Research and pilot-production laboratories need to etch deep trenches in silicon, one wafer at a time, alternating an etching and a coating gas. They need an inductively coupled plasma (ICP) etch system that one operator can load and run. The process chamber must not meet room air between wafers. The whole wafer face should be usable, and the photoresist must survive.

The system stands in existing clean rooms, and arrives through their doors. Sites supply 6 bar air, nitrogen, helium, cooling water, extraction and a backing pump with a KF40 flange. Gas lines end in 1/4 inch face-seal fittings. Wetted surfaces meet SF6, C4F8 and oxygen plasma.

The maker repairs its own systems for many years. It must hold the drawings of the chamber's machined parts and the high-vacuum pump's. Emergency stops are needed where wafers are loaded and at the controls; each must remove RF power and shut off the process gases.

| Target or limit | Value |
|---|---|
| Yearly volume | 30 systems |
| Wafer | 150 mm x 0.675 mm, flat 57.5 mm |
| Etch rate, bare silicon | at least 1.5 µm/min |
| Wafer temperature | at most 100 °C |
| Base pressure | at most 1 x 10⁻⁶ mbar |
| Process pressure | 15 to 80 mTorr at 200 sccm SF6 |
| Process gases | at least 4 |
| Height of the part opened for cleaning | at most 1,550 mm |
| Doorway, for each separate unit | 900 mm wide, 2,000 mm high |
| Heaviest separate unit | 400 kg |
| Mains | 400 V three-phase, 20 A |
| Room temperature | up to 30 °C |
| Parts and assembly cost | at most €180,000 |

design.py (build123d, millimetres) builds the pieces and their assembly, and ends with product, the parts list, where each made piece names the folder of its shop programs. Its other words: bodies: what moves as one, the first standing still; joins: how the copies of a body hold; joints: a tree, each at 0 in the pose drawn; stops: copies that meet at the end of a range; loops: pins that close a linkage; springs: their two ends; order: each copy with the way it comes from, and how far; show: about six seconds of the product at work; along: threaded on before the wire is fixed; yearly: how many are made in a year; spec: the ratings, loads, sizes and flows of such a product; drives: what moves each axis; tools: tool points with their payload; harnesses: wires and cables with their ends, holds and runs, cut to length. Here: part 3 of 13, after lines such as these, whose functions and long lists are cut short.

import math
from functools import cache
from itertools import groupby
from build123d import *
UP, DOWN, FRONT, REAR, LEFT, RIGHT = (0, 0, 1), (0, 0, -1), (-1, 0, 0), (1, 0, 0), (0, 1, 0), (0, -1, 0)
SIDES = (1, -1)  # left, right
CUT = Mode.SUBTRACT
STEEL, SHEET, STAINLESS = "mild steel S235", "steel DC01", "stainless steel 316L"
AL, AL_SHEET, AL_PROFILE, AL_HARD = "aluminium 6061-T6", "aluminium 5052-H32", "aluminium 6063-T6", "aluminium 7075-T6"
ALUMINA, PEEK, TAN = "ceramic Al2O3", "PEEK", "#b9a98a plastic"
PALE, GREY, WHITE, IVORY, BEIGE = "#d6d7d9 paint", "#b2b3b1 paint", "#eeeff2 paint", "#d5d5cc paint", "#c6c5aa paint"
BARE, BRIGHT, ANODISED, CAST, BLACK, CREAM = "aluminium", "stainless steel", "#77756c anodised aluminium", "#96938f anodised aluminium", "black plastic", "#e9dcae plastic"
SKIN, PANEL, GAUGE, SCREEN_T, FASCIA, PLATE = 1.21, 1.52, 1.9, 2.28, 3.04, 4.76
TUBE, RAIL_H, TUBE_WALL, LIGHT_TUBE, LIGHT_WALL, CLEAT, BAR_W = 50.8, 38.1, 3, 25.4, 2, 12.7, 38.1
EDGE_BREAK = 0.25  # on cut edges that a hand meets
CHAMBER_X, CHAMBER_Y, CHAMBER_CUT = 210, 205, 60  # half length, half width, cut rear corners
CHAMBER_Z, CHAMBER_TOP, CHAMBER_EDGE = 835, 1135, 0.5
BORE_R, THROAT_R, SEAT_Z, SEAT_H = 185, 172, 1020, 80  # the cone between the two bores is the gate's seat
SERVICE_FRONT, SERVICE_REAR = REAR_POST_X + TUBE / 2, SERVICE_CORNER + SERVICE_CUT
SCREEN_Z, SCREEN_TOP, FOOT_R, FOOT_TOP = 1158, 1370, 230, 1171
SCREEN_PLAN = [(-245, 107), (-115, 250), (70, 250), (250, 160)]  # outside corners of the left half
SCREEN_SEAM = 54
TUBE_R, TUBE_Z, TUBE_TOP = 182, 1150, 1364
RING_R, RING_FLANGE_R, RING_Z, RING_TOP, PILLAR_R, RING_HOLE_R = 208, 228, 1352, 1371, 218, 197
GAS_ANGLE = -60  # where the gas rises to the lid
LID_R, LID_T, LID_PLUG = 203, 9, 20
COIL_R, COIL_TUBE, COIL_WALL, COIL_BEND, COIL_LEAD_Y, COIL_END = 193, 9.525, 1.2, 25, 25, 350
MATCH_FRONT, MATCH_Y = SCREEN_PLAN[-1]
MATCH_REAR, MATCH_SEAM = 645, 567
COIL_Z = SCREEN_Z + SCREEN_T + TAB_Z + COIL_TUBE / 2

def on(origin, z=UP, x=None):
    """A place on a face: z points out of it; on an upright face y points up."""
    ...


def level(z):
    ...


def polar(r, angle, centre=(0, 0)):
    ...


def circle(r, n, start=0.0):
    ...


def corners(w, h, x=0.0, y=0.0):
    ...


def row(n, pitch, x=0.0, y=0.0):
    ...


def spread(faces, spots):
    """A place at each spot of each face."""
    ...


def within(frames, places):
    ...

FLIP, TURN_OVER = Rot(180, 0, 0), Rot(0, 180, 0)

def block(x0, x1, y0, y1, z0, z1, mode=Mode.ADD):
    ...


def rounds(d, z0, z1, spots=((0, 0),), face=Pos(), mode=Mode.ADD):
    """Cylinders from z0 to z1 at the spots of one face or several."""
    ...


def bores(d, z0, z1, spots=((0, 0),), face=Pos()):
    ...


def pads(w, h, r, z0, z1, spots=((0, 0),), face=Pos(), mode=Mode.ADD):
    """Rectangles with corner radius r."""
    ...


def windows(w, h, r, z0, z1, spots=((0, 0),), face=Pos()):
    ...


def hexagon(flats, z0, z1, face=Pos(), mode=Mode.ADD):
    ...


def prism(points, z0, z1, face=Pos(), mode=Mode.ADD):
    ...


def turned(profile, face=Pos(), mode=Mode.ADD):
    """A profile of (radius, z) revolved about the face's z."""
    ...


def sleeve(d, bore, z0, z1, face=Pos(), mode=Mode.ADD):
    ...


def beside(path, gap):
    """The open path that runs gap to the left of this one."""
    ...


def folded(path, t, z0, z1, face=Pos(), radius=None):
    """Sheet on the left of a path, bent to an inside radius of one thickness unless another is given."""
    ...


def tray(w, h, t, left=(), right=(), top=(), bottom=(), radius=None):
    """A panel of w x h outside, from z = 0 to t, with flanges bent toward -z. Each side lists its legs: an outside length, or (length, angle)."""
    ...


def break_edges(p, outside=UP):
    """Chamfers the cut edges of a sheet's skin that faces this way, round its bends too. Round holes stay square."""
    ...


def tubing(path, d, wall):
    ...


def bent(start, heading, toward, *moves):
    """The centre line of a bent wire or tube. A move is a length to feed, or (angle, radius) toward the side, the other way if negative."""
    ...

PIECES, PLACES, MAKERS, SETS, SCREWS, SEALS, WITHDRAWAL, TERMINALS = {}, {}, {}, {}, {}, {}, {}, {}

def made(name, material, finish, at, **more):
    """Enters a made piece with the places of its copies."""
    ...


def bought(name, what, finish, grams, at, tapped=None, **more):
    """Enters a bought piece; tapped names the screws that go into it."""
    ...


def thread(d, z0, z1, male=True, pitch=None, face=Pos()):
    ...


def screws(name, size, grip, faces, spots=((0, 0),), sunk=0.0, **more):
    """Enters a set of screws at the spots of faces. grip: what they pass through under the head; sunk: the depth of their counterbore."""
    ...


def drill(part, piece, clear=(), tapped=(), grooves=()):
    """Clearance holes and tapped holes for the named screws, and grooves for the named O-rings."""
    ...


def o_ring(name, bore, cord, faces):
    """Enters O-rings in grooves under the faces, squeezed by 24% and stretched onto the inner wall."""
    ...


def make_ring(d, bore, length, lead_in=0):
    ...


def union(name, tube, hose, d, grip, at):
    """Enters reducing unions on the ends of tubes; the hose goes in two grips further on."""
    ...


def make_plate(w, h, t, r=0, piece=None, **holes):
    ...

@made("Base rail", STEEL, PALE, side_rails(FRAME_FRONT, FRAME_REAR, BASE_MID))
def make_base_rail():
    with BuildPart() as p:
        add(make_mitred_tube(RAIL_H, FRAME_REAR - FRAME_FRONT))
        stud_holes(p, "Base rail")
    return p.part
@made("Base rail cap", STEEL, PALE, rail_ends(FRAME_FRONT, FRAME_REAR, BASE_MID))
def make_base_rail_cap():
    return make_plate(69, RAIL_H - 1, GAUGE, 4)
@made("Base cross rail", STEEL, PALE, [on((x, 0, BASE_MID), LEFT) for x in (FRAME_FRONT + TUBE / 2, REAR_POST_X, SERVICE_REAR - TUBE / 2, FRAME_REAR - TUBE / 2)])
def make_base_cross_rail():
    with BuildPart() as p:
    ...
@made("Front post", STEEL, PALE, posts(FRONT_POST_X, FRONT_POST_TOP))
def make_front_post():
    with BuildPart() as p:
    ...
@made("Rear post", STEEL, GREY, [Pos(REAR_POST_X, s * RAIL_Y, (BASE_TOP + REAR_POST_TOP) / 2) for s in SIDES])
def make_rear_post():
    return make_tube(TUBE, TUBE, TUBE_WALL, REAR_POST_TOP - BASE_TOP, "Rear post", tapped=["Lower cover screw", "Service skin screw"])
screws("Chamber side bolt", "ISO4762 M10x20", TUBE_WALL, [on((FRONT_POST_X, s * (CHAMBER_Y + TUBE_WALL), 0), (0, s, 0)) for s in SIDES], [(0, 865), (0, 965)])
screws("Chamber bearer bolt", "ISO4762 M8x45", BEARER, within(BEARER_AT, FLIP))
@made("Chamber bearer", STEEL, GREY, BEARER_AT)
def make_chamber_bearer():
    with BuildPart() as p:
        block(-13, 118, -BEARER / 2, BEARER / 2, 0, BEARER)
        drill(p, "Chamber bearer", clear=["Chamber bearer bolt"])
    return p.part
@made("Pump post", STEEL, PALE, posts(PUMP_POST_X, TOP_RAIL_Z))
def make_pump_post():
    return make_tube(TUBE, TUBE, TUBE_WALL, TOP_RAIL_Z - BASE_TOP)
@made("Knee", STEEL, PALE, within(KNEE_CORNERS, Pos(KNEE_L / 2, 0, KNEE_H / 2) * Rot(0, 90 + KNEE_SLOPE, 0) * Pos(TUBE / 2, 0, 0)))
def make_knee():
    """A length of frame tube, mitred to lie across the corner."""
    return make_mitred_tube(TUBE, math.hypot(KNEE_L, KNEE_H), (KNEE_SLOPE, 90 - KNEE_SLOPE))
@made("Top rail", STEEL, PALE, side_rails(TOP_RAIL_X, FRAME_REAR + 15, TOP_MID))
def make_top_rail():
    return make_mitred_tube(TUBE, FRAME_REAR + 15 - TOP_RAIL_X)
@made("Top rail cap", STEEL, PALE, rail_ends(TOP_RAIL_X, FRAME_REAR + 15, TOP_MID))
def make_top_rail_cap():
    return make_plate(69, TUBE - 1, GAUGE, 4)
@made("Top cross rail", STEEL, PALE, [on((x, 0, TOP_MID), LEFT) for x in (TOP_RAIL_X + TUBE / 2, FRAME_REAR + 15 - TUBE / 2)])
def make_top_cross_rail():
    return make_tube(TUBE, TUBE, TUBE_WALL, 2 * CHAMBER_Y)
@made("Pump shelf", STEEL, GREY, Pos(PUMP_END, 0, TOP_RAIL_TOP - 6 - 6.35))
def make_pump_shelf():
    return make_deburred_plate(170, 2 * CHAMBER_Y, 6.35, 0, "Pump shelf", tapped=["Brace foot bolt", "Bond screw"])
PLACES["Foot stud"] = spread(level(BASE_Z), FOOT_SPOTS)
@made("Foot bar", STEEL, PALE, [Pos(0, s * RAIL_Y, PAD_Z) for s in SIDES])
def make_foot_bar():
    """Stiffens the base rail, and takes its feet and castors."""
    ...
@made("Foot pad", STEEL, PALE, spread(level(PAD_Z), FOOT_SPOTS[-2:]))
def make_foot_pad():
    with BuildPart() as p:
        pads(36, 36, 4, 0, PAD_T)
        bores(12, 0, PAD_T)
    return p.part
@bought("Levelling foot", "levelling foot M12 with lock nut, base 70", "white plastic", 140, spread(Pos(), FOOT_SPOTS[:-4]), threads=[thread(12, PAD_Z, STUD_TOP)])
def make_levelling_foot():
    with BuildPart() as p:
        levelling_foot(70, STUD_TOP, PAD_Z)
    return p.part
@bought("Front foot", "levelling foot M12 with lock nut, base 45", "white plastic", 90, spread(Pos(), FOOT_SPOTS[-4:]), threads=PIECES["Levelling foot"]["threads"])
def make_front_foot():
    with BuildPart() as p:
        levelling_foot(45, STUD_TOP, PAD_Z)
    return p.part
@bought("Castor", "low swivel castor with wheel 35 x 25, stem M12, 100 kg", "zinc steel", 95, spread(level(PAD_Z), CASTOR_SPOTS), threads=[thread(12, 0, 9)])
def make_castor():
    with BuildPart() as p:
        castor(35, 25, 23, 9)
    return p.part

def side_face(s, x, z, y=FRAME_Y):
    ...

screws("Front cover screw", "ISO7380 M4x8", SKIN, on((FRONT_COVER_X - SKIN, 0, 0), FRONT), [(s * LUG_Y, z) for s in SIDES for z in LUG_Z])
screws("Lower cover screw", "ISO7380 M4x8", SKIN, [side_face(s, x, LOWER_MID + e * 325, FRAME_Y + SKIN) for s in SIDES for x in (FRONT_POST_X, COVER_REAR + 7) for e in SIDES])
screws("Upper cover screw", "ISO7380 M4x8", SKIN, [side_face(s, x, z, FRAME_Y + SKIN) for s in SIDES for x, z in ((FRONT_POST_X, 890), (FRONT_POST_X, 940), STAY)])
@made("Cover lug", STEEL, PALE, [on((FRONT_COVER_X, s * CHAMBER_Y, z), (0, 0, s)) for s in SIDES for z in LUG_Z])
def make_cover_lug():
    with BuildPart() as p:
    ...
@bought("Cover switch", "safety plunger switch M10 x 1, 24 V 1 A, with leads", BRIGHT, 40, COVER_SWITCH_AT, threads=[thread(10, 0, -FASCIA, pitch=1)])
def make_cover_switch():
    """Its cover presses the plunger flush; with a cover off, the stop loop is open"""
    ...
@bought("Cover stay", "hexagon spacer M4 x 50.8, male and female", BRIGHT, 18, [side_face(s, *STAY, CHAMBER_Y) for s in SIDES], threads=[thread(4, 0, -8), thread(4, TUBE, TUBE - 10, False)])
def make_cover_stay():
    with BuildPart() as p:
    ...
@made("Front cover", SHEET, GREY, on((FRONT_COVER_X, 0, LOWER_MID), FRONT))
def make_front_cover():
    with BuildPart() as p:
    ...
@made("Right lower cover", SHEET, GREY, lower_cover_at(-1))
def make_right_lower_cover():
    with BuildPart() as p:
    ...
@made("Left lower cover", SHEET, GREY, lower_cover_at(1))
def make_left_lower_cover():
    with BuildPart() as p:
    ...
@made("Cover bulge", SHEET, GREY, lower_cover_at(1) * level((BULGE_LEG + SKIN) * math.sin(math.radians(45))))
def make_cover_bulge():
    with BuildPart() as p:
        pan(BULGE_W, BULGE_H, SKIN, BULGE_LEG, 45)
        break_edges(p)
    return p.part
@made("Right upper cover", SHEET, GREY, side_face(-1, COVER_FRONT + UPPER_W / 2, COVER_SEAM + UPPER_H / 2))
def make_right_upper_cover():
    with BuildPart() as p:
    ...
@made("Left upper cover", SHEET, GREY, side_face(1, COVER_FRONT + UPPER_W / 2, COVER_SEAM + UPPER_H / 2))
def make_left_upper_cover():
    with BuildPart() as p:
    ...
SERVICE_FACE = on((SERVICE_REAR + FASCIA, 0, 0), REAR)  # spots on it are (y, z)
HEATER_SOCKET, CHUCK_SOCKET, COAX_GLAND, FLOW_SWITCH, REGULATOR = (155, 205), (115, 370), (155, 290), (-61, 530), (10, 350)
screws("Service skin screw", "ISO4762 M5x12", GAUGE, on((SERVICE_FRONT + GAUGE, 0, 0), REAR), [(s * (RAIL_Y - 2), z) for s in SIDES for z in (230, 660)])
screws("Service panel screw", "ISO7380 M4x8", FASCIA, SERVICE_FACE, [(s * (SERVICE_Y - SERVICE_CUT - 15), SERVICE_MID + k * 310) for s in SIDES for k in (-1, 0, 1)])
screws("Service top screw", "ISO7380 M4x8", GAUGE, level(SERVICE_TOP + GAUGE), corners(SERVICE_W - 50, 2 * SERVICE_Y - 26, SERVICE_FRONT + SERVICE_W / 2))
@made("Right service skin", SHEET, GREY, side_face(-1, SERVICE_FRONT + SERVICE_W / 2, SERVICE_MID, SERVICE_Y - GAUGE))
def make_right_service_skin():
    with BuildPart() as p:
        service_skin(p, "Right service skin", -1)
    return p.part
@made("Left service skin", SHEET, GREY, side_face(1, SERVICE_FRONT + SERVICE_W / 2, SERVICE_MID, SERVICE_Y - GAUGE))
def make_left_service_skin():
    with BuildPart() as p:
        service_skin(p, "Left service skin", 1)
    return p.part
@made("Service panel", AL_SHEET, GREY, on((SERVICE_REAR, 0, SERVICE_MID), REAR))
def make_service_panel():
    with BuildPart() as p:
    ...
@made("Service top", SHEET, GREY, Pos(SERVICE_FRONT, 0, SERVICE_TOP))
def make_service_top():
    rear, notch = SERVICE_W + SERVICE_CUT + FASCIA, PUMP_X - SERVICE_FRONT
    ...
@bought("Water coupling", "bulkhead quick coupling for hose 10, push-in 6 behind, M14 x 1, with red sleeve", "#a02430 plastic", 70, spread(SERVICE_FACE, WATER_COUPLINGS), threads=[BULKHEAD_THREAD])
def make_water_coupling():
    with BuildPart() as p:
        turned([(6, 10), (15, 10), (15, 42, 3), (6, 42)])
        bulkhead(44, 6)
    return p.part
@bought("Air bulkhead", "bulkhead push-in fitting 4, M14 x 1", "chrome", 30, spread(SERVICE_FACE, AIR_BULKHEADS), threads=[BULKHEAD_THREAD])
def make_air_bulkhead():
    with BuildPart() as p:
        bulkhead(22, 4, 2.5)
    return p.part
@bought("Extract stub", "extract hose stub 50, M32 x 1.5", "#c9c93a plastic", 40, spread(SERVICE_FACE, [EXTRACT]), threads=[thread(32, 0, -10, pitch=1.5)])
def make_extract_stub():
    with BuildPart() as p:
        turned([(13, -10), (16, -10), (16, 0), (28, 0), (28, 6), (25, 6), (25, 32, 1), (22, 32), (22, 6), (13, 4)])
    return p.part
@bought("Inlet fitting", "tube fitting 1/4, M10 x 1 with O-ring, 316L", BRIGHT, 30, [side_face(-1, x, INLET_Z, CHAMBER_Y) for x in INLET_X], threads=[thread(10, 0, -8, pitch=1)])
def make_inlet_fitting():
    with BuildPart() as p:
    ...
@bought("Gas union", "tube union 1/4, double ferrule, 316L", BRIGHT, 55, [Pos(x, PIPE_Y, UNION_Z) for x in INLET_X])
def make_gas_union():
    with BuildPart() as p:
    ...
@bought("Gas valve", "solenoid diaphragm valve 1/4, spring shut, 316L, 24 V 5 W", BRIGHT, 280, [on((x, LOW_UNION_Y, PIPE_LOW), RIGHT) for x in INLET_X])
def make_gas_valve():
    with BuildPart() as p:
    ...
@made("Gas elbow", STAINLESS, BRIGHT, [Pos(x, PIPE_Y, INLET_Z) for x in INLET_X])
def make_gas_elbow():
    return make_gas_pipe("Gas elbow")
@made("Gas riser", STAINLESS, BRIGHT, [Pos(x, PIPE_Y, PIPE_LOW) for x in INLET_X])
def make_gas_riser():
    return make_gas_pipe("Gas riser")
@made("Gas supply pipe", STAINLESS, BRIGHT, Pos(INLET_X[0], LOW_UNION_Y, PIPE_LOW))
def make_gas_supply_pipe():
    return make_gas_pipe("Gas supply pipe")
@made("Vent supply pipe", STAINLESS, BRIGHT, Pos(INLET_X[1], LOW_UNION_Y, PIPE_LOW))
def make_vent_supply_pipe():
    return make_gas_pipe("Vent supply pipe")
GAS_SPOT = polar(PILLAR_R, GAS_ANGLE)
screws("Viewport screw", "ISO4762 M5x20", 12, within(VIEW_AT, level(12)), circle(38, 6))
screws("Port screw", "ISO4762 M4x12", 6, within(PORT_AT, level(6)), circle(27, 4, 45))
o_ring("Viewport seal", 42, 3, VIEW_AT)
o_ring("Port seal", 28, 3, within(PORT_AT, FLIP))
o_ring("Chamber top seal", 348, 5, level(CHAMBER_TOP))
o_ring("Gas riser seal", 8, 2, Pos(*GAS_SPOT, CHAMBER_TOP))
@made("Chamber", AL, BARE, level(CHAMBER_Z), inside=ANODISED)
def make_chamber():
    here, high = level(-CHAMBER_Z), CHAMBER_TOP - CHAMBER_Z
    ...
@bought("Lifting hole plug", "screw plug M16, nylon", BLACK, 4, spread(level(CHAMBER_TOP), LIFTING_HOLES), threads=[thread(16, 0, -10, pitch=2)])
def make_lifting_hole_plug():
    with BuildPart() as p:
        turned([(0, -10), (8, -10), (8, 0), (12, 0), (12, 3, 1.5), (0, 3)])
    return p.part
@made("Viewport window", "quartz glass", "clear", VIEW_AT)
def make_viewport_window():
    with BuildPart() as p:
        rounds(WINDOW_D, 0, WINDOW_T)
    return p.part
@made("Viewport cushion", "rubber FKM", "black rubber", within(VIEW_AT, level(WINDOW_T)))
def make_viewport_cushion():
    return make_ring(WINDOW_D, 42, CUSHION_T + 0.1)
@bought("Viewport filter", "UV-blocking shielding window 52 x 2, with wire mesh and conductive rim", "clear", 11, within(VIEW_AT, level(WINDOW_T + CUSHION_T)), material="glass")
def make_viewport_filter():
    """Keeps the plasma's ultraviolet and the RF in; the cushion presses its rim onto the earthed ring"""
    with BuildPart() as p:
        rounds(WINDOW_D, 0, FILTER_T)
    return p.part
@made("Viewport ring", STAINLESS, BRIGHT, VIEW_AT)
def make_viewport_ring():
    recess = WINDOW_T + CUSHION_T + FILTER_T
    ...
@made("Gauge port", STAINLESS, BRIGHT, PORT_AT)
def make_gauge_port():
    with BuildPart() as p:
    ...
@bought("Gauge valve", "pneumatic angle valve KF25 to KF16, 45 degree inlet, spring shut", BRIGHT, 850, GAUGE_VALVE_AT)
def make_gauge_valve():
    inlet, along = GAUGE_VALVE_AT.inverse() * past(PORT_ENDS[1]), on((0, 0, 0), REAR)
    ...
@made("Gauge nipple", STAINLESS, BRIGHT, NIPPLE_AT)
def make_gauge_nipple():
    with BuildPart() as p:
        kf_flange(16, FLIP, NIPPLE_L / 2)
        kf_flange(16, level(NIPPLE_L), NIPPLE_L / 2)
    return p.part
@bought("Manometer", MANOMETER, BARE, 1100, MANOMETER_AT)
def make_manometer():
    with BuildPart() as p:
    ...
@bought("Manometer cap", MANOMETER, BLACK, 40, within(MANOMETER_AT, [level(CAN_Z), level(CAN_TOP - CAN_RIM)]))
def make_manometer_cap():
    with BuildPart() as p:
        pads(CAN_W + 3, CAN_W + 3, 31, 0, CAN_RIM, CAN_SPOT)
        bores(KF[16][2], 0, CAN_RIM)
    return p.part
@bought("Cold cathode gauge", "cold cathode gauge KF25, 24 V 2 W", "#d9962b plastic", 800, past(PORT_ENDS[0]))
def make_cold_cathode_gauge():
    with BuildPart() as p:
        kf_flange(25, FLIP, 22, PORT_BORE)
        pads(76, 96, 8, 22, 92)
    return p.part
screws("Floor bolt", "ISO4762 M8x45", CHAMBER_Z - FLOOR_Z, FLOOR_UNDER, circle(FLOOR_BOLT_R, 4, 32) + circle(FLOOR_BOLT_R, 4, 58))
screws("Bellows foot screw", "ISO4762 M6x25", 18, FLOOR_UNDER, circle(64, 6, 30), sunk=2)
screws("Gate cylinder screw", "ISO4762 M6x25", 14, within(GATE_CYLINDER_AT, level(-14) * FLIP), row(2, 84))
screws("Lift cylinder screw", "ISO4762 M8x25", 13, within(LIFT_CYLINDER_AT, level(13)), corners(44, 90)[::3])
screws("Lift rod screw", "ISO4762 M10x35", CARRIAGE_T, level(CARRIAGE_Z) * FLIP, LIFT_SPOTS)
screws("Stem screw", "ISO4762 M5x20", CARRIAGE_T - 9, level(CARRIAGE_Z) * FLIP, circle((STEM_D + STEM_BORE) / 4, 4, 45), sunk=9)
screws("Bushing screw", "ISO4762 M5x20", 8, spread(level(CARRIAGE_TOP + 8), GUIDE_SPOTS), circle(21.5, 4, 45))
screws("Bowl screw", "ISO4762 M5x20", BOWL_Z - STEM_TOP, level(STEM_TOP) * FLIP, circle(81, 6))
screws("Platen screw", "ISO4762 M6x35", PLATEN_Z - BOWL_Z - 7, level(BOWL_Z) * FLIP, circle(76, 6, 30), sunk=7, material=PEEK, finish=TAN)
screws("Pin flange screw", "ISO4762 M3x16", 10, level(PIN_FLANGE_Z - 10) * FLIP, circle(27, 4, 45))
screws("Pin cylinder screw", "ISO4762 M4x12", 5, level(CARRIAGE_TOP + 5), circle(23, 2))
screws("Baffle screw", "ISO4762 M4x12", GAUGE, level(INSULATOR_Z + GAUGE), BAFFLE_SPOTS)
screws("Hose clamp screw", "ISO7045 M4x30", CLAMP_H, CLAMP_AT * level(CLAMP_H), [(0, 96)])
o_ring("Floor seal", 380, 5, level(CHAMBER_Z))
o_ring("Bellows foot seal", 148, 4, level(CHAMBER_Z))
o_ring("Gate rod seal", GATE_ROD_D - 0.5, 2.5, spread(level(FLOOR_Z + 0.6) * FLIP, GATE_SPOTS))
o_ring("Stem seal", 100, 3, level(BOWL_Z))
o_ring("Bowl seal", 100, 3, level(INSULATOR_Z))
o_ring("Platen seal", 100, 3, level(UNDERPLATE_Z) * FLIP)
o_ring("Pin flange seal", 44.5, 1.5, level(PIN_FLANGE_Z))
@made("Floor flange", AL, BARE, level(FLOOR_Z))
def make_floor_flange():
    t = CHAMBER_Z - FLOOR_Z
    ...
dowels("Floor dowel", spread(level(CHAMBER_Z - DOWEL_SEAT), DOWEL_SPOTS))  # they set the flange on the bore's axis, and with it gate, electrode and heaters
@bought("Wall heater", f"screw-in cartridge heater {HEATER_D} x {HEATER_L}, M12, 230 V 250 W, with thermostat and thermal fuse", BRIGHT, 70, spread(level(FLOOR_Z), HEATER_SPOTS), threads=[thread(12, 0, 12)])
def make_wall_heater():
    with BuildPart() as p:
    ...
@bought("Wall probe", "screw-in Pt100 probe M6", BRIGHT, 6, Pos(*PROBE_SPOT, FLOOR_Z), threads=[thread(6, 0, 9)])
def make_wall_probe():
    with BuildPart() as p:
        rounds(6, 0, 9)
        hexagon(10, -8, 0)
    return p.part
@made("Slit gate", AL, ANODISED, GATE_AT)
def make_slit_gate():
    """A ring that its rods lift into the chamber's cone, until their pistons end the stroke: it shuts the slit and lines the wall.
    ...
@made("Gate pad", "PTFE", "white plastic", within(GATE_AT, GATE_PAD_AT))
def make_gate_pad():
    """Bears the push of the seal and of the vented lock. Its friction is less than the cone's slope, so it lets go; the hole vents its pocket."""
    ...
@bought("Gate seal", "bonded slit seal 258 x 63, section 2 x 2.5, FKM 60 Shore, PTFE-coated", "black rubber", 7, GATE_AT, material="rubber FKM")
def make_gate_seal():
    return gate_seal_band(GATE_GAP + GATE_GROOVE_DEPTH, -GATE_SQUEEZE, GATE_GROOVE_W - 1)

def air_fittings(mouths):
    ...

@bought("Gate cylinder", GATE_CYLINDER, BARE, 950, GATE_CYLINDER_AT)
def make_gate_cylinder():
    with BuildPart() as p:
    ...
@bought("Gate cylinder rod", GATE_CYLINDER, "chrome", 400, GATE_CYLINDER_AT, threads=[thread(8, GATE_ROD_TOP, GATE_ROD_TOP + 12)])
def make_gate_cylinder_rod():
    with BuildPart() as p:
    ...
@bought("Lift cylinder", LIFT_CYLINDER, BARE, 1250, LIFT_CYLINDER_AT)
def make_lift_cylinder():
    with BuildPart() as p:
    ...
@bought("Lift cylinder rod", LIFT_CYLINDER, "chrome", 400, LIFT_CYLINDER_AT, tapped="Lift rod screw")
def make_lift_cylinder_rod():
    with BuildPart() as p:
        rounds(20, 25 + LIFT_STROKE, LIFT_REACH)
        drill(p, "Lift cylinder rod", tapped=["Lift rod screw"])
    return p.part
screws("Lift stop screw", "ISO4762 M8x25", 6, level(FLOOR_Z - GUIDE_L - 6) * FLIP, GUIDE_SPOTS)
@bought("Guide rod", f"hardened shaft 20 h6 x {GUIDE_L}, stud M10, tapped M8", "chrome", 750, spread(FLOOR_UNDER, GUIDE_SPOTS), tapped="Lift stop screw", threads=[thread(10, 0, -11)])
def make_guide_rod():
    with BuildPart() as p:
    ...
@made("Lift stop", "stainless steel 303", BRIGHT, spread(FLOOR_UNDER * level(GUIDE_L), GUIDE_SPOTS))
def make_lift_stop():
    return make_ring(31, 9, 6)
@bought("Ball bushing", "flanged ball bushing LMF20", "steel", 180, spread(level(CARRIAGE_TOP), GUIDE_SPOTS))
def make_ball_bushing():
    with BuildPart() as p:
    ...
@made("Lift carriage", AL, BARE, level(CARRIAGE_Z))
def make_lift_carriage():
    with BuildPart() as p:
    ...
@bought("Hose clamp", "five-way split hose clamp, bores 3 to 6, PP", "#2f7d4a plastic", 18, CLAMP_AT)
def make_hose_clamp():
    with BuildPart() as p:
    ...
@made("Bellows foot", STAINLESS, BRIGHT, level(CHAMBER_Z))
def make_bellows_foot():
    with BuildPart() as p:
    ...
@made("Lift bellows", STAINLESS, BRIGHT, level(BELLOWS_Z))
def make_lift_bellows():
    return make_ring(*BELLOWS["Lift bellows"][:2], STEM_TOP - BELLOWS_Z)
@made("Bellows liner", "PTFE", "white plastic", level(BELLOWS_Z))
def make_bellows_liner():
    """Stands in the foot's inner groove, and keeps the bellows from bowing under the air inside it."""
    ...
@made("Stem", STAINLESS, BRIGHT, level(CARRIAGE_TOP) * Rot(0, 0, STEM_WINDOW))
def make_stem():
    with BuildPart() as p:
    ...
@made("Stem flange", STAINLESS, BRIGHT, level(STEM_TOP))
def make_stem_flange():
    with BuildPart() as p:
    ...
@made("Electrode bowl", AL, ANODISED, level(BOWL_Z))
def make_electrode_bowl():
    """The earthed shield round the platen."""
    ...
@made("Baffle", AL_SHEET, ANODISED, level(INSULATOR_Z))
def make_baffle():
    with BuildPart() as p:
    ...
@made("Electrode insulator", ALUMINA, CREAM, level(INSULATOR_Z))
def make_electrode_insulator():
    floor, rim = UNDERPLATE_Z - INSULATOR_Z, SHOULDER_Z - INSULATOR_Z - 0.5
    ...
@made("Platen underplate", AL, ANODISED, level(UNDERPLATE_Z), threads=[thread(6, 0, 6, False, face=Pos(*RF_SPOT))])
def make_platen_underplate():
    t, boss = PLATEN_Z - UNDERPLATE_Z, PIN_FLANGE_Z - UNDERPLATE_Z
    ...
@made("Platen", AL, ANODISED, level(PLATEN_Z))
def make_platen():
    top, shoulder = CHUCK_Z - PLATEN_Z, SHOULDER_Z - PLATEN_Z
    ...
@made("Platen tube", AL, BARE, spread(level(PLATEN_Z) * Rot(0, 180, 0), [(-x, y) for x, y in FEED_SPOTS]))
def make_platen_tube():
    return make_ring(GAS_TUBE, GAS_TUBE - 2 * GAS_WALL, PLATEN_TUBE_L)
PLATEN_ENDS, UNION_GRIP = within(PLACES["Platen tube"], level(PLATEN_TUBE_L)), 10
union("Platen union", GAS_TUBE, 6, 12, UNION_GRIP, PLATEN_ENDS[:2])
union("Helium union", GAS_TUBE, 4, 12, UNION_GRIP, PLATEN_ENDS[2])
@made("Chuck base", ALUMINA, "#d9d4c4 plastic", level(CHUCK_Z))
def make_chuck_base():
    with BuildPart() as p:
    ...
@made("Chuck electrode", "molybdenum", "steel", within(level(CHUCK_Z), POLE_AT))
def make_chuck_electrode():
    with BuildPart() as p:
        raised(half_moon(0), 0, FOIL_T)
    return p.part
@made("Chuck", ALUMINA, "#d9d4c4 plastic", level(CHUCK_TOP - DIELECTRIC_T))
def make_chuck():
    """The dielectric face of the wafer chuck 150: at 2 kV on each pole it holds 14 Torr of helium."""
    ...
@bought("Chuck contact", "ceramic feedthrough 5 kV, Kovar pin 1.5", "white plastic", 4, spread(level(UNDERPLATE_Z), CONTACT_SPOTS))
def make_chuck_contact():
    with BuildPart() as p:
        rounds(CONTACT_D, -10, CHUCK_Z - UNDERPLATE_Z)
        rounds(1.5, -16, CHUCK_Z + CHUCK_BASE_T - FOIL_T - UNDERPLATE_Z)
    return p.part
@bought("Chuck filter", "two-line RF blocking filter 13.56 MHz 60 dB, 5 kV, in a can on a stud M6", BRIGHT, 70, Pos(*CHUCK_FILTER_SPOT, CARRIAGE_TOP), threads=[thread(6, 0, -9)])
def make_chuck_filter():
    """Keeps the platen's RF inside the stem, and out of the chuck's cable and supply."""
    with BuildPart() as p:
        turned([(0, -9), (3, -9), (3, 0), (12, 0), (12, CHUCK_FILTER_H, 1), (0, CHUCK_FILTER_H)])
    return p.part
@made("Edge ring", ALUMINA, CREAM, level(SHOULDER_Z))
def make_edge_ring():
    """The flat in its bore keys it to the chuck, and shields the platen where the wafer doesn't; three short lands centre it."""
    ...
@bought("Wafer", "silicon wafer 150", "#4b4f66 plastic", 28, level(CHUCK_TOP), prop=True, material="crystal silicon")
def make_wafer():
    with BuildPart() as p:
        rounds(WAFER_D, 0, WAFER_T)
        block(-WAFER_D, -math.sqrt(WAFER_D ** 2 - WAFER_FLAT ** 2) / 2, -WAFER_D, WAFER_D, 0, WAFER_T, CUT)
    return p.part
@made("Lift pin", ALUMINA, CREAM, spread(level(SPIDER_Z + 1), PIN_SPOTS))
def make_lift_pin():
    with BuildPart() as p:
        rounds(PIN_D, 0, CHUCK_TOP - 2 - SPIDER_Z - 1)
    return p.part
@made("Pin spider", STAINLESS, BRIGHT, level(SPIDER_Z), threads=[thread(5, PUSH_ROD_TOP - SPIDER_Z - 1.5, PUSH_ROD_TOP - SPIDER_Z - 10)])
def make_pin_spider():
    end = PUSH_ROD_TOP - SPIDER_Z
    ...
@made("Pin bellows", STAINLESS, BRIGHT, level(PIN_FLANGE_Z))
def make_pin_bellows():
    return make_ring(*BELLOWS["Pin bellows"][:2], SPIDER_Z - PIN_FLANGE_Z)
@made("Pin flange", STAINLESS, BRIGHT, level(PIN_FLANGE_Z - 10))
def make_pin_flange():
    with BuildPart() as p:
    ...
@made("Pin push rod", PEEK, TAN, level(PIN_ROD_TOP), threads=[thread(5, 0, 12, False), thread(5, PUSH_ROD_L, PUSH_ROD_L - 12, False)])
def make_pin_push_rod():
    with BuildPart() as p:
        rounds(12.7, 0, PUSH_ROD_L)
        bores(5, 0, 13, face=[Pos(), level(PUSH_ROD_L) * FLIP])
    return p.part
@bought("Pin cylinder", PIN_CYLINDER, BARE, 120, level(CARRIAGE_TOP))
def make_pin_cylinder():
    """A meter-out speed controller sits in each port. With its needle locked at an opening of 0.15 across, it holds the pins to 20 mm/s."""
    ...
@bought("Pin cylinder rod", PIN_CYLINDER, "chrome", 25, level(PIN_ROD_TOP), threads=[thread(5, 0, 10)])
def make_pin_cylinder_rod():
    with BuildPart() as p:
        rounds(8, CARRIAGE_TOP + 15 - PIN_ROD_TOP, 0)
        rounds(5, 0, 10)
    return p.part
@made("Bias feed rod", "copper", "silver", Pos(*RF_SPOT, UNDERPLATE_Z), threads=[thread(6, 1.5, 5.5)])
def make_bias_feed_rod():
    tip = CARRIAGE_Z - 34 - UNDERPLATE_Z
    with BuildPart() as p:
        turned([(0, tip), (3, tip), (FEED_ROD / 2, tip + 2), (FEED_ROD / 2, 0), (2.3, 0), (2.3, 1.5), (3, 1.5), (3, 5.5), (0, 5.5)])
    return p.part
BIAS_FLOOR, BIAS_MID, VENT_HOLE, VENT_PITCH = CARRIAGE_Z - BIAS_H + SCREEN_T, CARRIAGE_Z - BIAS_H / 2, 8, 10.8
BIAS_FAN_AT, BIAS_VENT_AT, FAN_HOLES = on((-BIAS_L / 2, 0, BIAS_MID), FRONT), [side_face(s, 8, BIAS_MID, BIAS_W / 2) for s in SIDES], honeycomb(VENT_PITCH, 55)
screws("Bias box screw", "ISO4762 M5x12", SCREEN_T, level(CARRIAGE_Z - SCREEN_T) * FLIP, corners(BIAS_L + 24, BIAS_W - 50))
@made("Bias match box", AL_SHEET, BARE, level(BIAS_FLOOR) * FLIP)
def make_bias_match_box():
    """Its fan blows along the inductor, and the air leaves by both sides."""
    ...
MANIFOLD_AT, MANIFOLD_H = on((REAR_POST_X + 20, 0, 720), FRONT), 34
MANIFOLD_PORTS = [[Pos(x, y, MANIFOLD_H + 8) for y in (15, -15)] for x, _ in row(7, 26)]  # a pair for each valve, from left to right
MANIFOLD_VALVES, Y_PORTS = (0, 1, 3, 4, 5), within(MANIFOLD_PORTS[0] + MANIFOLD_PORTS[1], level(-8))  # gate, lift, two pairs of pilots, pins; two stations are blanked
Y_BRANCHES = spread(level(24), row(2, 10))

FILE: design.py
MANIFOLD_INPUTS = [on((x, s * 30, MANIFOLD_H / 2), (0, s, 0)) for x, s in ((-40, -1), (48, -1), (68, -1), (-88, 1), (88, 1))] + [on((e * 98, -s * 16, MANIFOLD_H / 2), (e, 0, 0)) for e in SIDES for s in SIDES]
screws("Manifold screw", "ISO4762 M5x12", 5, MANIFOLD_AT * level(5), row(2, 212))

@made("Manifold bar", STEEL, GREY, MANIFOLD_AT * level(-PLATE))
def make_manifold_bar():
    return make_plate(2 * CHAMBER_Y, 60, PLATE, 0, "Manifold bar", tapped=["Manifold screw"])


@bought("Air manifold", "fieldbus valve terminal, three 5/3 centre-exhausted solenoid valves with exhaust throttles and two double 3/2, 24 V 1 W, 6 bar, push-in 4 with four Y fittings, nine M8 inputs", "#3a3b3c plastic", 925, MANIFOLD_AT)
def make_air_manifold():
    """By its Y fittings one valve feeds both cylinders of a pair, and neither can push alone."""
    with BuildPart() as p:
        pads(226, 60, 3, 0, 5)
        pads(196, 60, 2, 5, MANIFOLD_H - 6)
        pads(25, 60, 2, MANIFOLD_H - 6, MANIFOLD_H, [row(7, 26)[k] for k in MANIFOLD_VALVES])
        for y_fitting in Y_PORTS:
            hexagon(9, 0, 4, y_fitting)
            pads(20, 10, 4, 4, 16, face=y_fitting)
            air_fittings(within(y_fitting, Y_BRANCHES))
            windows(13, 3, 1.4, 9, 12, face=y_fitting)
            bores(2.5, -4, 9, face=y_fitting)
        air_fittings([mouth for k in MANIFOLD_VALVES[2:] for mouth in MANIFOLD_PORTS[k]])
        drill(p, "Air manifold", clear=["Manifold screw"])
    return p.part


LINE_UNIT_D, LINE_UNIT_THREAD = 40, thread(30, -FASCIA, 4, pitch=1)
LINE_PORTS, LINE_UNIT_LEAD = [Pos(x, 0, -LINE_UNIT_D - 12) * FLIP for x, _ in row(2, 28)], on((0, 22, -24), LEFT)


def line_unit():
    """A body behind the service panel, with its bonnet through it and both ports at its back."""
    pads(48, 44, 4, -LINE_UNIT_D, -FASCIA)
    rounds(30, -FASCIA, 4)
    air_fittings(LINE_PORTS)
    bores(4, -26, 0, face=LINE_PORTS)
    bores(36, 10 - LINE_UNIT_D, 20 - LINE_UNIT_D)


@bought("Water flow switch", "paddle wheel flow switch 1.5 l/min with sight glass, push-in 6, bonnet M30 x 1, 24 V", "white plastic", 160, spread(SERVICE_FACE, [FLOW_SWITCH]), threads=[LINE_UNIT_THREAD])
def make_water_flow_switch():
    with BuildPart() as p:
        line_unit()
        turned([(0, 4), (14, 4), (14, 12, 1), (11, 12), (11, 10), (0, 10)])
    return p.part


@bought("Air regulator", "air regulator 6 bar with filter, pressure switch and solenoid dump valve, push-in 4, bonnet M30 x 1, 24 V 2 W", "#3a3b3c plastic", 280, spread(SERVICE_FACE, [REGULATOR]), threads=[LINE_UNIT_THREAD])
def make_air_regulator():
    """Without its 24 V it shuts the supply off and vents the manifold."""
    with BuildPart() as p:
        line_unit()
        pads(24, 24, 2, -34, -8, [(-8, -33)])  # the dump valve's solenoid and silencer
        rounds(10, 0, 16, face=on((14, -22, -21), RIGHT))
        turned([(0, 4), (10, 4), (10, 7), (14, 7), (13, 26, 2), (0, 26)])
    return p.part


HELIUM_AT = on((SERVICE_REAR, 115, 570), FRONT)
HELIUM_IN, HELIUM_OUT, HELIUM_DUMP, HELIUM_SOCKET = on((0, -50, 22), RIGHT), Pos(0, -22, 92), Pos(0, 22, 92), on((0, -40, 58), RIGHT)
screws("Helium controller screw", "ISO7045 M4x10", 3, HELIUM_AT * level(3), row(2, 54))


@bought("Helium controller", "backside helium pressure controller 20 Torr with flow meter 50 sccm, bleed orifice and dump valve, 24 V 5 W", BRIGHT, 700, HELIUM_AT)
def make_helium_controller():
    with BuildPart() as p:
        pads(66, 80, 3, 0, 3)
        pads(38, 80, 2, 3, 82)
        air_fittings([HELIUM_IN, HELIUM_OUT, HELIUM_DUMP])
        drill(p, "Helium controller", clear=["Helium controller screw"])
    return p.part


# ---------------------------------------------------------------- plasma source

SCREEN_UNDER = SCREEN_TOP - SCREEN_T
SCREEN_PATH = SCREEN_PLAN[::-1] + [(x, -y) for x, y in SCREEN_PLAN]  # anticlockwise, open to the matching box
SCREEN_MID, SCREEN_H = (SCREEN_Z + SCREEN_UNDER) / 2, SCREEN_UNDER - SCREEN_Z
FACETS = [on(((a[0] + b[0]) / 2, (a[1] + b[1]) / 2, 0), (b[1] - a[1], a[0] - b[0], 0)) for a, b in zip(SCREEN_PATH, SCREEN_PATH[1:])]  # spots on them are (across, z)
REAR_FACETS, FRONT_FACET = [FACETS[0], FACETS[-1]], FACETS[3]
PILLAR_SPOTS, COIL_POST_AT = circle(PILLAR_R, 4, 45), [Rot(0, 0, a) * Pos(COIL_R, 0, FOOT_TOP) for a in (90, 180, 270)]
COIL_POST_H, FOOT_H = COIL_Z + COIL_TUBE / 2 - FOOT_TOP, FOOT_TOP - CHAMBER_TOP
GAS_WAY, LID_FEED, PILLAR_SEAT = Rot(0, 0, GAS_ANGLE), polar(RING_HOLE_R - 2, GAS_ANGLE), 2
BUFFER_AT = spread(FRONT_FACET, row(2, 170, y=SCREEN_TOP - 24))
RING_HOLES = circle(RING_HOLE_R, 8, 22.5)
LID_HOLES = [RING_HOLES[k] for k in (1, 4, 6)]  # unevenly spaced, so that the lid goes on only with its gas way over the feed
INTERLOCK_AT, INTERLOCK_L = [Pos(*RING_HOLES[-1], RING_TOP - 0.2), Pos(MATCH_FRONT + 12, -80, SCREEN_UNDER - 0.2)], 28  # under both lids
screws("Source bolt", "ISO4762 M6x40", FOOT_H - 7, level(FOOT_TOP), [polar(206, s * a) for s in SIDES for a in (36, 144)], sunk=7)
screws("Pillar foot screw", "ISO4762 M6x40", FOOT_H - 7, level(CHAMBER_TOP) * FLIP, PILLAR_SPOTS, sunk=7)
screws("Coil post screw", "ISO4762 M6x40", FOOT_H - 7, within(COIL_POST_AT, level(-FOOT_H) * FLIP), [(8, 0)], sunk=7)
screws("Pillar top screw", "ISO4762 M6x25", SCREEN_UNDER - RING_Z - 7, level(SCREEN_UNDER), PILLAR_SPOTS, sunk=7)
screws("Coil clamp screw", "ISO4762 M4x16", 6.35, within(COIL_POST_AT, level(COIL_POST_H + 6.35)), [(15, 0)], material=PEEK, finish=TAN)
screws("Screen screw", "ISO7045 M4x10", SCREEN_T, [place for facet in FACETS for place in spread(facet * Pos(0, SCREEN_Z + 7), row(3, 94) if facet is FRONT_FACET else row(2, 110))])
screws("Screen top screw", "ISO7045 M5x10", SCREEN_T, level(SCREEN_TOP), circle(PILLAR_R - 2, 16, 11.25))
screws("Cleat screw", "ISO7045 M4x10", SCREEN_T, within(REAR_FACETS, Pos(0, SCREEN_TOP, -SCREEN_T - CLEAT / 2) * Rot(-90, 0, 0)), row(3, 76))
screws("Front blanking screw", "ISO7045 M4x10", 0, FRONT_FACET, [(94, 1242)])
screws("Top blanking screw", "ISO7045 M5x10", 0, level(SCREEN_TOP), [(-230, -102)])
screws("Buffer screw", "ISO4762 M4x12", SCREEN_T, within(BUFFER_AT, level(-SCREEN_T) * FLIP))
screws("Gas plate screw", "ISO4762 M4x12", FASCIA, level(RING_TOP - LID_PLUG - FASCIA) * FLIP, circle(92, 3), material=ALUMINA, finish=CREAM)
screws("Lid screw", "ISO4762 M5x20", LID_T, level(RING_TOP + LID_T), LID_HOLES)  # they squeeze the seals before there is a vacuum
o_ring("Tube seal", 348, 5, level(TUBE_Z))
o_ring("Lid seal", 348, 5, level(TUBE_TOP) * FLIP)
o_ring("Lid feed seal", 8, 2, Pos(*LID_FEED, RING_TOP))
o_ring("Gas pillar seal", 8, 2, [Pos(*GAS_SPOT, FOOT_TOP - PILLAR_SEAT) * FLIP, Pos(*GAS_SPOT, RING_Z + PILLAR_SEAT)])


@made("Source foot", AL, BARE, level(CHAMBER_TOP), inside=ANODISED)
def make_source_foot():
    with BuildPart() as p:
        rounds(2 * FOOT_R, 0, SCREEN_Z - CHAMBER_TOP)
        chamfer(p.edges().group_by(Axis.Z)[0], EDGE_BREAK)
        inside = beside(SCREEN_PATH, SCREEN_T)
        prism([(MATCH_FRONT, MATCH_Y - 5), inside[0], *[(*q, 4) for q in inside[1:-1]], inside[-1], (MATCH_FRONT, 5 - MATCH_Y)], SCREEN_Z - CHAMBER_TOP, FOOT_H)
        bores(2 * THROAT_R, 0, FOOT_H)
        bores(2 * TUBE_R + 2, TUBE_Z - CHAMBER_TOP, FOOT_H)
        bores(5, 0, FOOT_H, [GAS_SPOT])
        bores(16, FOOT_H - PILLAR_SEAT, FOOT_H, [GAS_SPOT])
        drill(p, "Source foot", clear=["Source bolt", "Pillar foot screw", "Coil post screw"], tapped=["Screen screw", "Match foot screw"], grooves=["Tube seal"])
    return p.part


@made("Source tube", ALUMINA, CREAM, level(TUBE_Z))
def make_source_tube():
    return make_ring(2 * TUBE_R, 2 * THROAT_R, TUBE_TOP - TUBE_Z)


@made("Source pillar", AL, BARE, spread(level(FOOT_TOP), PILLAR_SPOTS))
def make_source_pillar():
    with BuildPart() as p:
        rounds(15.875, 0, RING_Z - FOOT_TOP)
        drill(p, "Source pillar", tapped=["Pillar foot screw", "Pillar top screw"])
    return p.part


@made("Gas pillar", STAINLESS, BRIGHT, Pos(*GAS_SPOT, FOOT_TOP))
def make_gas_pillar():
    with BuildPart() as p:
        sleeve(15.875, 5, -PILLAR_SEAT, RING_Z + PILLAR_SEAT - FOOT_TOP)
        drill(p, "Gas pillar", grooves=["Gas pillar seal"])
    return p.part


@made("Source top ring", AL, "#d2a85c anodised aluminium", level(RING_Z))
def make_source_top_ring():
    step, top = SCREEN_UNDER - RING_Z, RING_TOP - RING_Z
    with BuildPart() as p:
        turned([(TUBE_R + 3, 0), (RING_FLANGE_R, 0), (RING_FLANGE_R, step), (RING_R, step), (RING_R, top, 0.5), (TUBE_R + 3, top)])
        bores(16, 0, PILLAR_SEAT, [GAS_SPOT])
        bores(5, 0, 13, [GAS_SPOT])  # gas crosses to the lid
        bores(5, RING_HOLE_R - 5, RING_FLANGE_R, face=GAS_WAY * on((0, 0, 10), REAR))
        bores(3.5, 10, top, [LID_FEED])
        bores(4.2, top - 8, top, [hole for hole in RING_HOLES[:-1] if hole not in LID_HOLES])
        bores(5, 0, top, RING_HOLES[-1:])
        drill(p, "Source top ring", clear=["Pillar top screw"], tapped=["Screen top screw", "Lid screw"], grooves=["Lid feed seal"])
    return p.part


@made("Drilling plug", AL, BARE, [GAS_WAY * on((r, 0, z), REAR) for r, z in ((RING_FLANGE_R, RING_Z + 10), (LID_R, RING_TOP + LID_T / 2))])
def make_drilling_plug():
    """Seal-welded into the mouths of the cross drillings in top ring, lid and pump base"""
    with BuildPart() as p:
        rounds(4.98, -6, 0)
    return p.part


LID_HEATER_AT, LID_HEATER_LEAD = level(RING_Z) * Rot(0, 0, 22), on((RING_HOLE_R + 8, 0, -6), REAR)


@bought("Lid heater", "screened silicone foil heater ring, 230 V 150 W, with thermostat 50 C and thermal fuse", "#b4452c plastic", 70, LID_HEATER_AT)
def make_lid_heater():
    """Warms the top ring, and through it the lid, so that no polymer settles there"""
    with BuildPart() as p:
        sleeve(2 * RING_HOLE_R + 20, 2 * RING_HOLE_R - 20, -1.5, 0)
        pads(16, 30, 3, -10, 0, [(RING_HOLE_R, 0)])
        bores(12, -2, 0, RING_HOLES[-1:], LID_HEATER_AT.inverse() * level(RING_Z))
    return p.part


@bought("Lid interlock", "inductive proximity switch M5 x 0.5, two-wire, 24 V", BRIGHT, 6, INTERLOCK_AT, threads=[thread(5, 0, -20, pitch=0.5)])
def make_lid_interlock():
    with BuildPart() as p:
        rounds(5, -INTERLOCK_L, 0)
        hexagon(7, -INTERLOCK_L, 5 - INTERLOCK_L)
    return p.part


COIL_GRIP = 20  # straight between the bends
COIL_KNEE = math.hypot(COIL_R + COIL_BEND, COIL_GRIP)
COIL_GAP = math.degrees(math.asin((COIL_LEAD_Y + COIL_BEND) / COIL_KNEE) + math.asin(COIL_GRIP / COIL_KNEE))
COIL_LEAD = [COIL_END - math.sqrt(COIL_KNEE ** 2 - (COIL_LEAD_Y + COIL_BEND) ** 2), (COIL_GAP - 90, COIL_BEND), COIL_GRIP]
COIL_PATH = (COIL_END, COIL_LEAD_Y, 0), FRONT, RIGHT, *COIL_LEAD, (360 - 2 * COIL_GAP, COIL_R), *COIL_LEAD[::-1]


@made("Coil", "copper", "silver", level(COIL_Z))
def make_coil():
    """One water-cooled turn of 0.9 microhenry with its leads, which run into the matching box"""
    with BuildPart() as p:
        tubing(bent(*COIL_PATH), COIL_TUBE, COIL_WALL)
    return p.part


union("Coil union", COIL_TUBE, 6, 19, UNION_GRIP, [on((COIL_END, s * COIL_LEAD_Y, COIL_Z), REAR) for s in SIDES])


@made("Coil post", PEEK, TAN, COIL_POST_AT)
def make_coil_post():
    with BuildPart() as p:
        block(-9, 22, -8, 8, 0, COIL_POST_H)
        windows(10.2, 2 * COIL_TUBE, 4, -8, 8, face=on((-0.1, 0, COIL_POST_H), RIGHT))
        drill(p, "Coil post", tapped=["Coil post screw", "Coil clamp screw"])
    return p.part


@made("Coil clamp", PEEK, TAN, within(COIL_POST_AT, Pos(6.5, 0, COIL_POST_H)))
def make_coil_clamp():
    return make_plate(31, 16, 6.35, 2, "Coil clamp", clear=["Coil clamp screw"])


@made("Front screen", AL_SHEET, GREY, level(SCREEN_Z))
def make_front_screen():
    side = SCREEN_PLAN[1][1]
    with BuildPart() as p:
        folded([(SCREEN_SEAM, side), *SCREEN_PATH[2:6], (SCREEN_SEAM, -side)], SCREEN_T, 0, SCREEN_H)
        drill(p, "Front screen", clear=["Screen screw", "Buffer screw"], tapped=["Front blanking screw"])
        break_edges(p, FRONT)
    return p.part


def rear_screen(p, name, s):
    path = [SCREEN_PLAN[3], SCREEN_PLAN[2], (SCREEN_SEAM + 0.5, SCREEN_PLAN[2][1])]
    folded([(x, s * y) for x, y in path][::s], SCREEN_T, 0, SCREEN_H)
    drill(p, name, clear=["Screen screw"])
    break_edges(p, (0, s, 0))


@made("Left screen", AL_SHEET, GREY, level(SCREEN_Z))
def make_left_screen():
    with BuildPart() as p:
        rear_screen(p, "Left screen", 1)
    return p.part


@made("Right screen", AL_SHEET, GREY, level(SCREEN_Z))
def make_right_screen():
    with BuildPart() as p:
        rear_screen(p, "Right screen", -1)
    return p.part


@made("Screen cleat", AL, BARE, within(REAR_FACETS, Pos(0, SCREEN_UNDER - CLEAT / 2, -SCREEN_T - CLEAT)))
def make_screen_cleat():
    return make_plate(170, CLEAT, CLEAT, 0, "Screen cleat", tapped=["Cleat screw"])


@made("Screen top", AL_SHEET, PALE, level(SCREEN_UNDER))
def make_screen_top():
    with BuildPart() as p:
        prism([SCREEN_PATH[0], *[(*q, 2 * SCREEN_T) for q in SCREEN_PATH[1:-1]], SCREEN_PATH[-1]], 0, SCREEN_T)
        bores(2 * RING_R + 1, 0, SCREEN_T)
        drill(p, "Screen top", clear=["Screen top screw", "Cleat screw", "Bridge screw"], tapped=["Top blanking screw"])
    return p.part


@made("Lid buffer", "acetal (POM)", "#e08a14 plastic", BUFFER_AT)
def make_lid_buffer():
    """The docked load lock's lid opens against these."""
    with BuildPart() as p:
        pads(30, 32, 4, 0, 22)
        fillet(p.edges().group_by(Axis.Z)[-1], 3)
        drill(p, "Lid buffer", tapped=["Buffer screw"])
    return p.part


LID_SEAT = TUBE_TOP + 0.3 - RING_TOP  # the lid bears on the ring, and only its seal on the tube
DOVETAIL_R, DOVETAIL_W, DOVETAIL_DEPTH = sum(SEALS["Lid seal"]) / 2 + 0.6, 8.4, 3.5


@made("Source lid", AL, ANODISED, level(RING_TOP))
def make_source_lid():
    seat, mouth = LID_SEAT, DOVETAIL_W - 2 * DOVETAIL_DEPTH * math.tan(math.radians(30))
    with BuildPart() as p:
        turned([(0, 4 - LID_PLUG), (84, 4 - LID_PLUG), (84, -LID_PLUG), (THROAT_R - 3, -LID_PLUG), (THROAT_R - 1, 2 - LID_PLUG), (THROAT_R - 1, seat), (TUBE_R + 2.8, seat), (TUBE_R + 2.8, 0),
                (LID_R, 0), (LID_R, LID_T - 1), (LID_R - 1, LID_T), (0, LID_T)])
        bores(3.5, 0, LID_T / 2, [LID_FEED])
        bores(5, 66, LID_R, face=GAS_WAY * on((0, 0, LID_T / 2), REAR))
        bores(3.5, -LID_PLUG, LID_T / 2, [polar(70, GAS_ANGLE)])
        bores(8, LID_T - 16, LID_T, circle(130, 2, 90))  # for lifting handles
        turned([(DOVETAIL_R + w / 2, seat + z) for w, z in ((-mouth, 0), (mouth, 0), (DOVETAIL_W, DOVETAIL_DEPTH), (-DOVETAIL_W, DOVETAIL_DEPTH))], mode=CUT)  # a dovetail keeps the seal
        bores(DOVETAIL_W + 0.1, seat, seat + DOVETAIL_DEPTH, [(0, DOVETAIL_R)])  # its cutter enters here
        drill(p, "Source lid", clear=["Lid screw"], tapped=["Gas plate screw"])
    return p.part


@made("Gas plate", AL_SHEET, ANODISED, level(RING_TOP - LID_PLUG) * FLIP)
def make_gas_plate():
    with BuildPart() as p:
        rounds(200, 0, FASCIA)
        bores(1.5, 0, FASCIA, circle(25, 6) + circle(50, 12) + circle(75, 18))
        drill(p, "Gas plate", clear=["Gas plate screw"])
    return p.part


# ---------------------------------------------------------------- matching box

MATCH_L = MATCH_REAR - SCREEN_T - MATCH_FRONT
MATCH_X, MATCH_FLOOR = MATCH_FRONT + MATCH_L / 2, SCREEN_Z + SCREEN_T
VENT_SPOT, VENT_L, VENT_W, PLUG_SPOTS = (400, 0), 78, 94, [(292, 0), (508, 105), (508, -105)]
CONNECTOR_AT = side_face(-1, (MATCH_SEAM + MATCH_REAR) / 2, SCREEN_MID, MATCH_Y)
CONNECTOR_FACE = CONNECTOR_AT * level(SCREEN_T)
MATCH_KNOBS, MATCH_SWITCHES, MATCH_SOCKET, MATCH_JACKS = [(2, 79), (2, 57)], row(2, 22, 2, 26), (1, -14), row(2, 30, 1, -58)
FAN_AT, SENSOR_AT, PROBE_AT = side_face(1, 395, 1245, MATCH_Y), side_face(1, 602, SCREEN_MID, MATCH_Y), side_face(-1, 475, 1303, MATCH_Y)
GROMMET_AT, MATCH_CONTROL_AT, SENSOR_LEADS, SENSOR_MONITOR = Pos(358, 128, SCREEN_Z), Pos(540, 118, SCREEN_Z) * FLIP, (0, 40), (20, 40)
screws("Match foot screw", "ISO4762 M4x12", SCREEN_T, on((MATCH_FRONT + SCREEN_T, 0, SCREEN_Z + 8.5), REAR), row(3, 120))
screws("Bridge screw", "ISO7045 M4x10", SCREEN_T, Pos(MATCH_FRONT - 9, 0, SCREEN_TOP) * Rot(0, 0, 90), row(2, 100))
LID_BAR_X, BAR_PITCH = 548, 55
screws("Match lid screw", "ISO7045 M3x8", SCREEN_T, level(SCREEN_TOP), [q for s in SIDES for q in row(6, 69, MATCH_X, s * (MATCH_Y - 12))] + [(MATCH_FRONT + 12, y) for y, _ in row(5, 63)])
screws("Lid bar screw", "ISO7045 M3x8", SCREEN_T, Pos(LID_BAR_X, 0, SCREEN_TOP) * Rot(0, 0, 90), row(3, BAR_PITCH))
screws("Match back screw", "ISO7045 M3x8", SCREEN_T, on((MATCH_REAR, 0, SCREEN_MID), REAR), [q for z, _ in row(3, BAR_PITCH) for q in row(2, 2 * (MATCH_Y - SCREEN_T) - CLEAT, y=z)])
screws("Vent screw", "ISO7045 M3x8", SCREEN_T, level(SCREEN_TOP), corners(VENT_L + 14, VENT_W + 14, *VENT_SPOT))
screws("Connector plate screw", "ISO7045 M3x8", SCREEN_T, CONNECTOR_FACE, [(-24, s * 92) for s in SIDES])
screws("Fan screw", "ISO7045 M4x30", 25, within([FAN_AT, BIAS_FAN_AT], level(25)), corners(105, 105)[::3])
screws("Sensor screw", "ISO4762 M4x12", SCREEN_T, SENSOR_AT * level(-SCREEN_T) * FLIP, corners(36, 130)[::3])

@made("Match chassis", AL_SHEET, GREY, Pos(MATCH_X, 0, MATCH_FLOOR) * FLIP)
def make_match_chassis():
    here = PLACES["Match chassis"][0].inverse()
    with BuildPart() as p:
        tray(MATCH_L, 2 * MATCH_Y, SCREEN_T, left=[18], top=[SCREEN_H, 20], bottom=[SCREEN_H, 20])
        for s in SIDES:  # the sides run on to the screen
            block(0.5 - MATCH_L / 2, 10 - MATCH_L / 2, s * MATCH_Y, s * (MATCH_Y - SCREEN_T), -2 * SCREEN_T, 4 * SCREEN_T - SCREEN_H)
        bores(VENT_HOLE, -SCREEN_T, 0, FAN_HOLES, here * FAN_AT)  # air passes, RF and fingers don't
        bores(24, -SCREEN_T, 0, face=here * SENSOR_AT)
        bores(12, -SCREEN_T, 0, [SENSOR_LEADS, SENSOR_MONITOR], here * SENSOR_AT)
        bores(12, -SCREEN_T, 0, face=here * PROBE_AT)
        bores(26, 0, SCREEN_T, face=here * GROMMET_AT)
        bores(15, -SCREEN_T, 0, face=here * MATCH_CONTROL_AT)
        bores(5, -SCREEN_T, 0, face=within(here, STAND_OFF_AT[:2]))
        windows(46, 164, 4, -SCREEN_T, 0, [(0, 6)], here * CONNECTOR_AT)
        drill(p, "Match chassis", clear=["Match foot screw", "Motor plate screw", "Sensor screw"], tapped=["Match lid screw", "Connector plate screw", "Fan screw", "Earthing screw"])
    return p.part


def grommet(bore):
    turned([(bore / 2, -2), (14, -2), (14, 0), (13, 0), (13, SCREEN_T), (15, SCREEN_T), (15, SCREEN_T + 2), (bore / 2, SCREEN_T + 2)])


@bought("Hose grommet", "grommet for hole 26, bore 20", "black rubber", 4, GROMMET_AT, material="rubber NBR")
def make_hose_grommet():
    with BuildPart() as p:
        grommet(20)
    return p.part


@made("Match corner bar", AL, BARE, [on((MATCH_REAR - SCREEN_T - CLEAT, s * (MATCH_Y - SCREEN_T - CLEAT / 2), SCREEN_MID), REAR) for s in SIDES] + [Pos(LID_BAR_X, 0, SCREEN_UNDER - CLEAT)])
def make_match_corner_bar():
    """Two take the back's screws, and a third stiffens the lid"""
    return make_plate(CLEAT, 190, CLEAT, 0, "Match corner bar", tapped=["Lid bar screw"])


@made("Match bridge", AL, BARE, Pos(MATCH_FRONT + 2, 0, SCREEN_UNDER - 9.525))
def make_match_bridge():
    """Ties the box's lid to the screen's top"""
    with BuildPart() as p:
        pads(38.1, 270, 0, 0, 9.525)
        bores(5, -10, 1, face=PLACES["Match bridge"][0].inverse() * INTERLOCK_AT[1])
        drill(p, "Match bridge", tapped=["Bridge screw", "Match lid screw"])
    return p.part
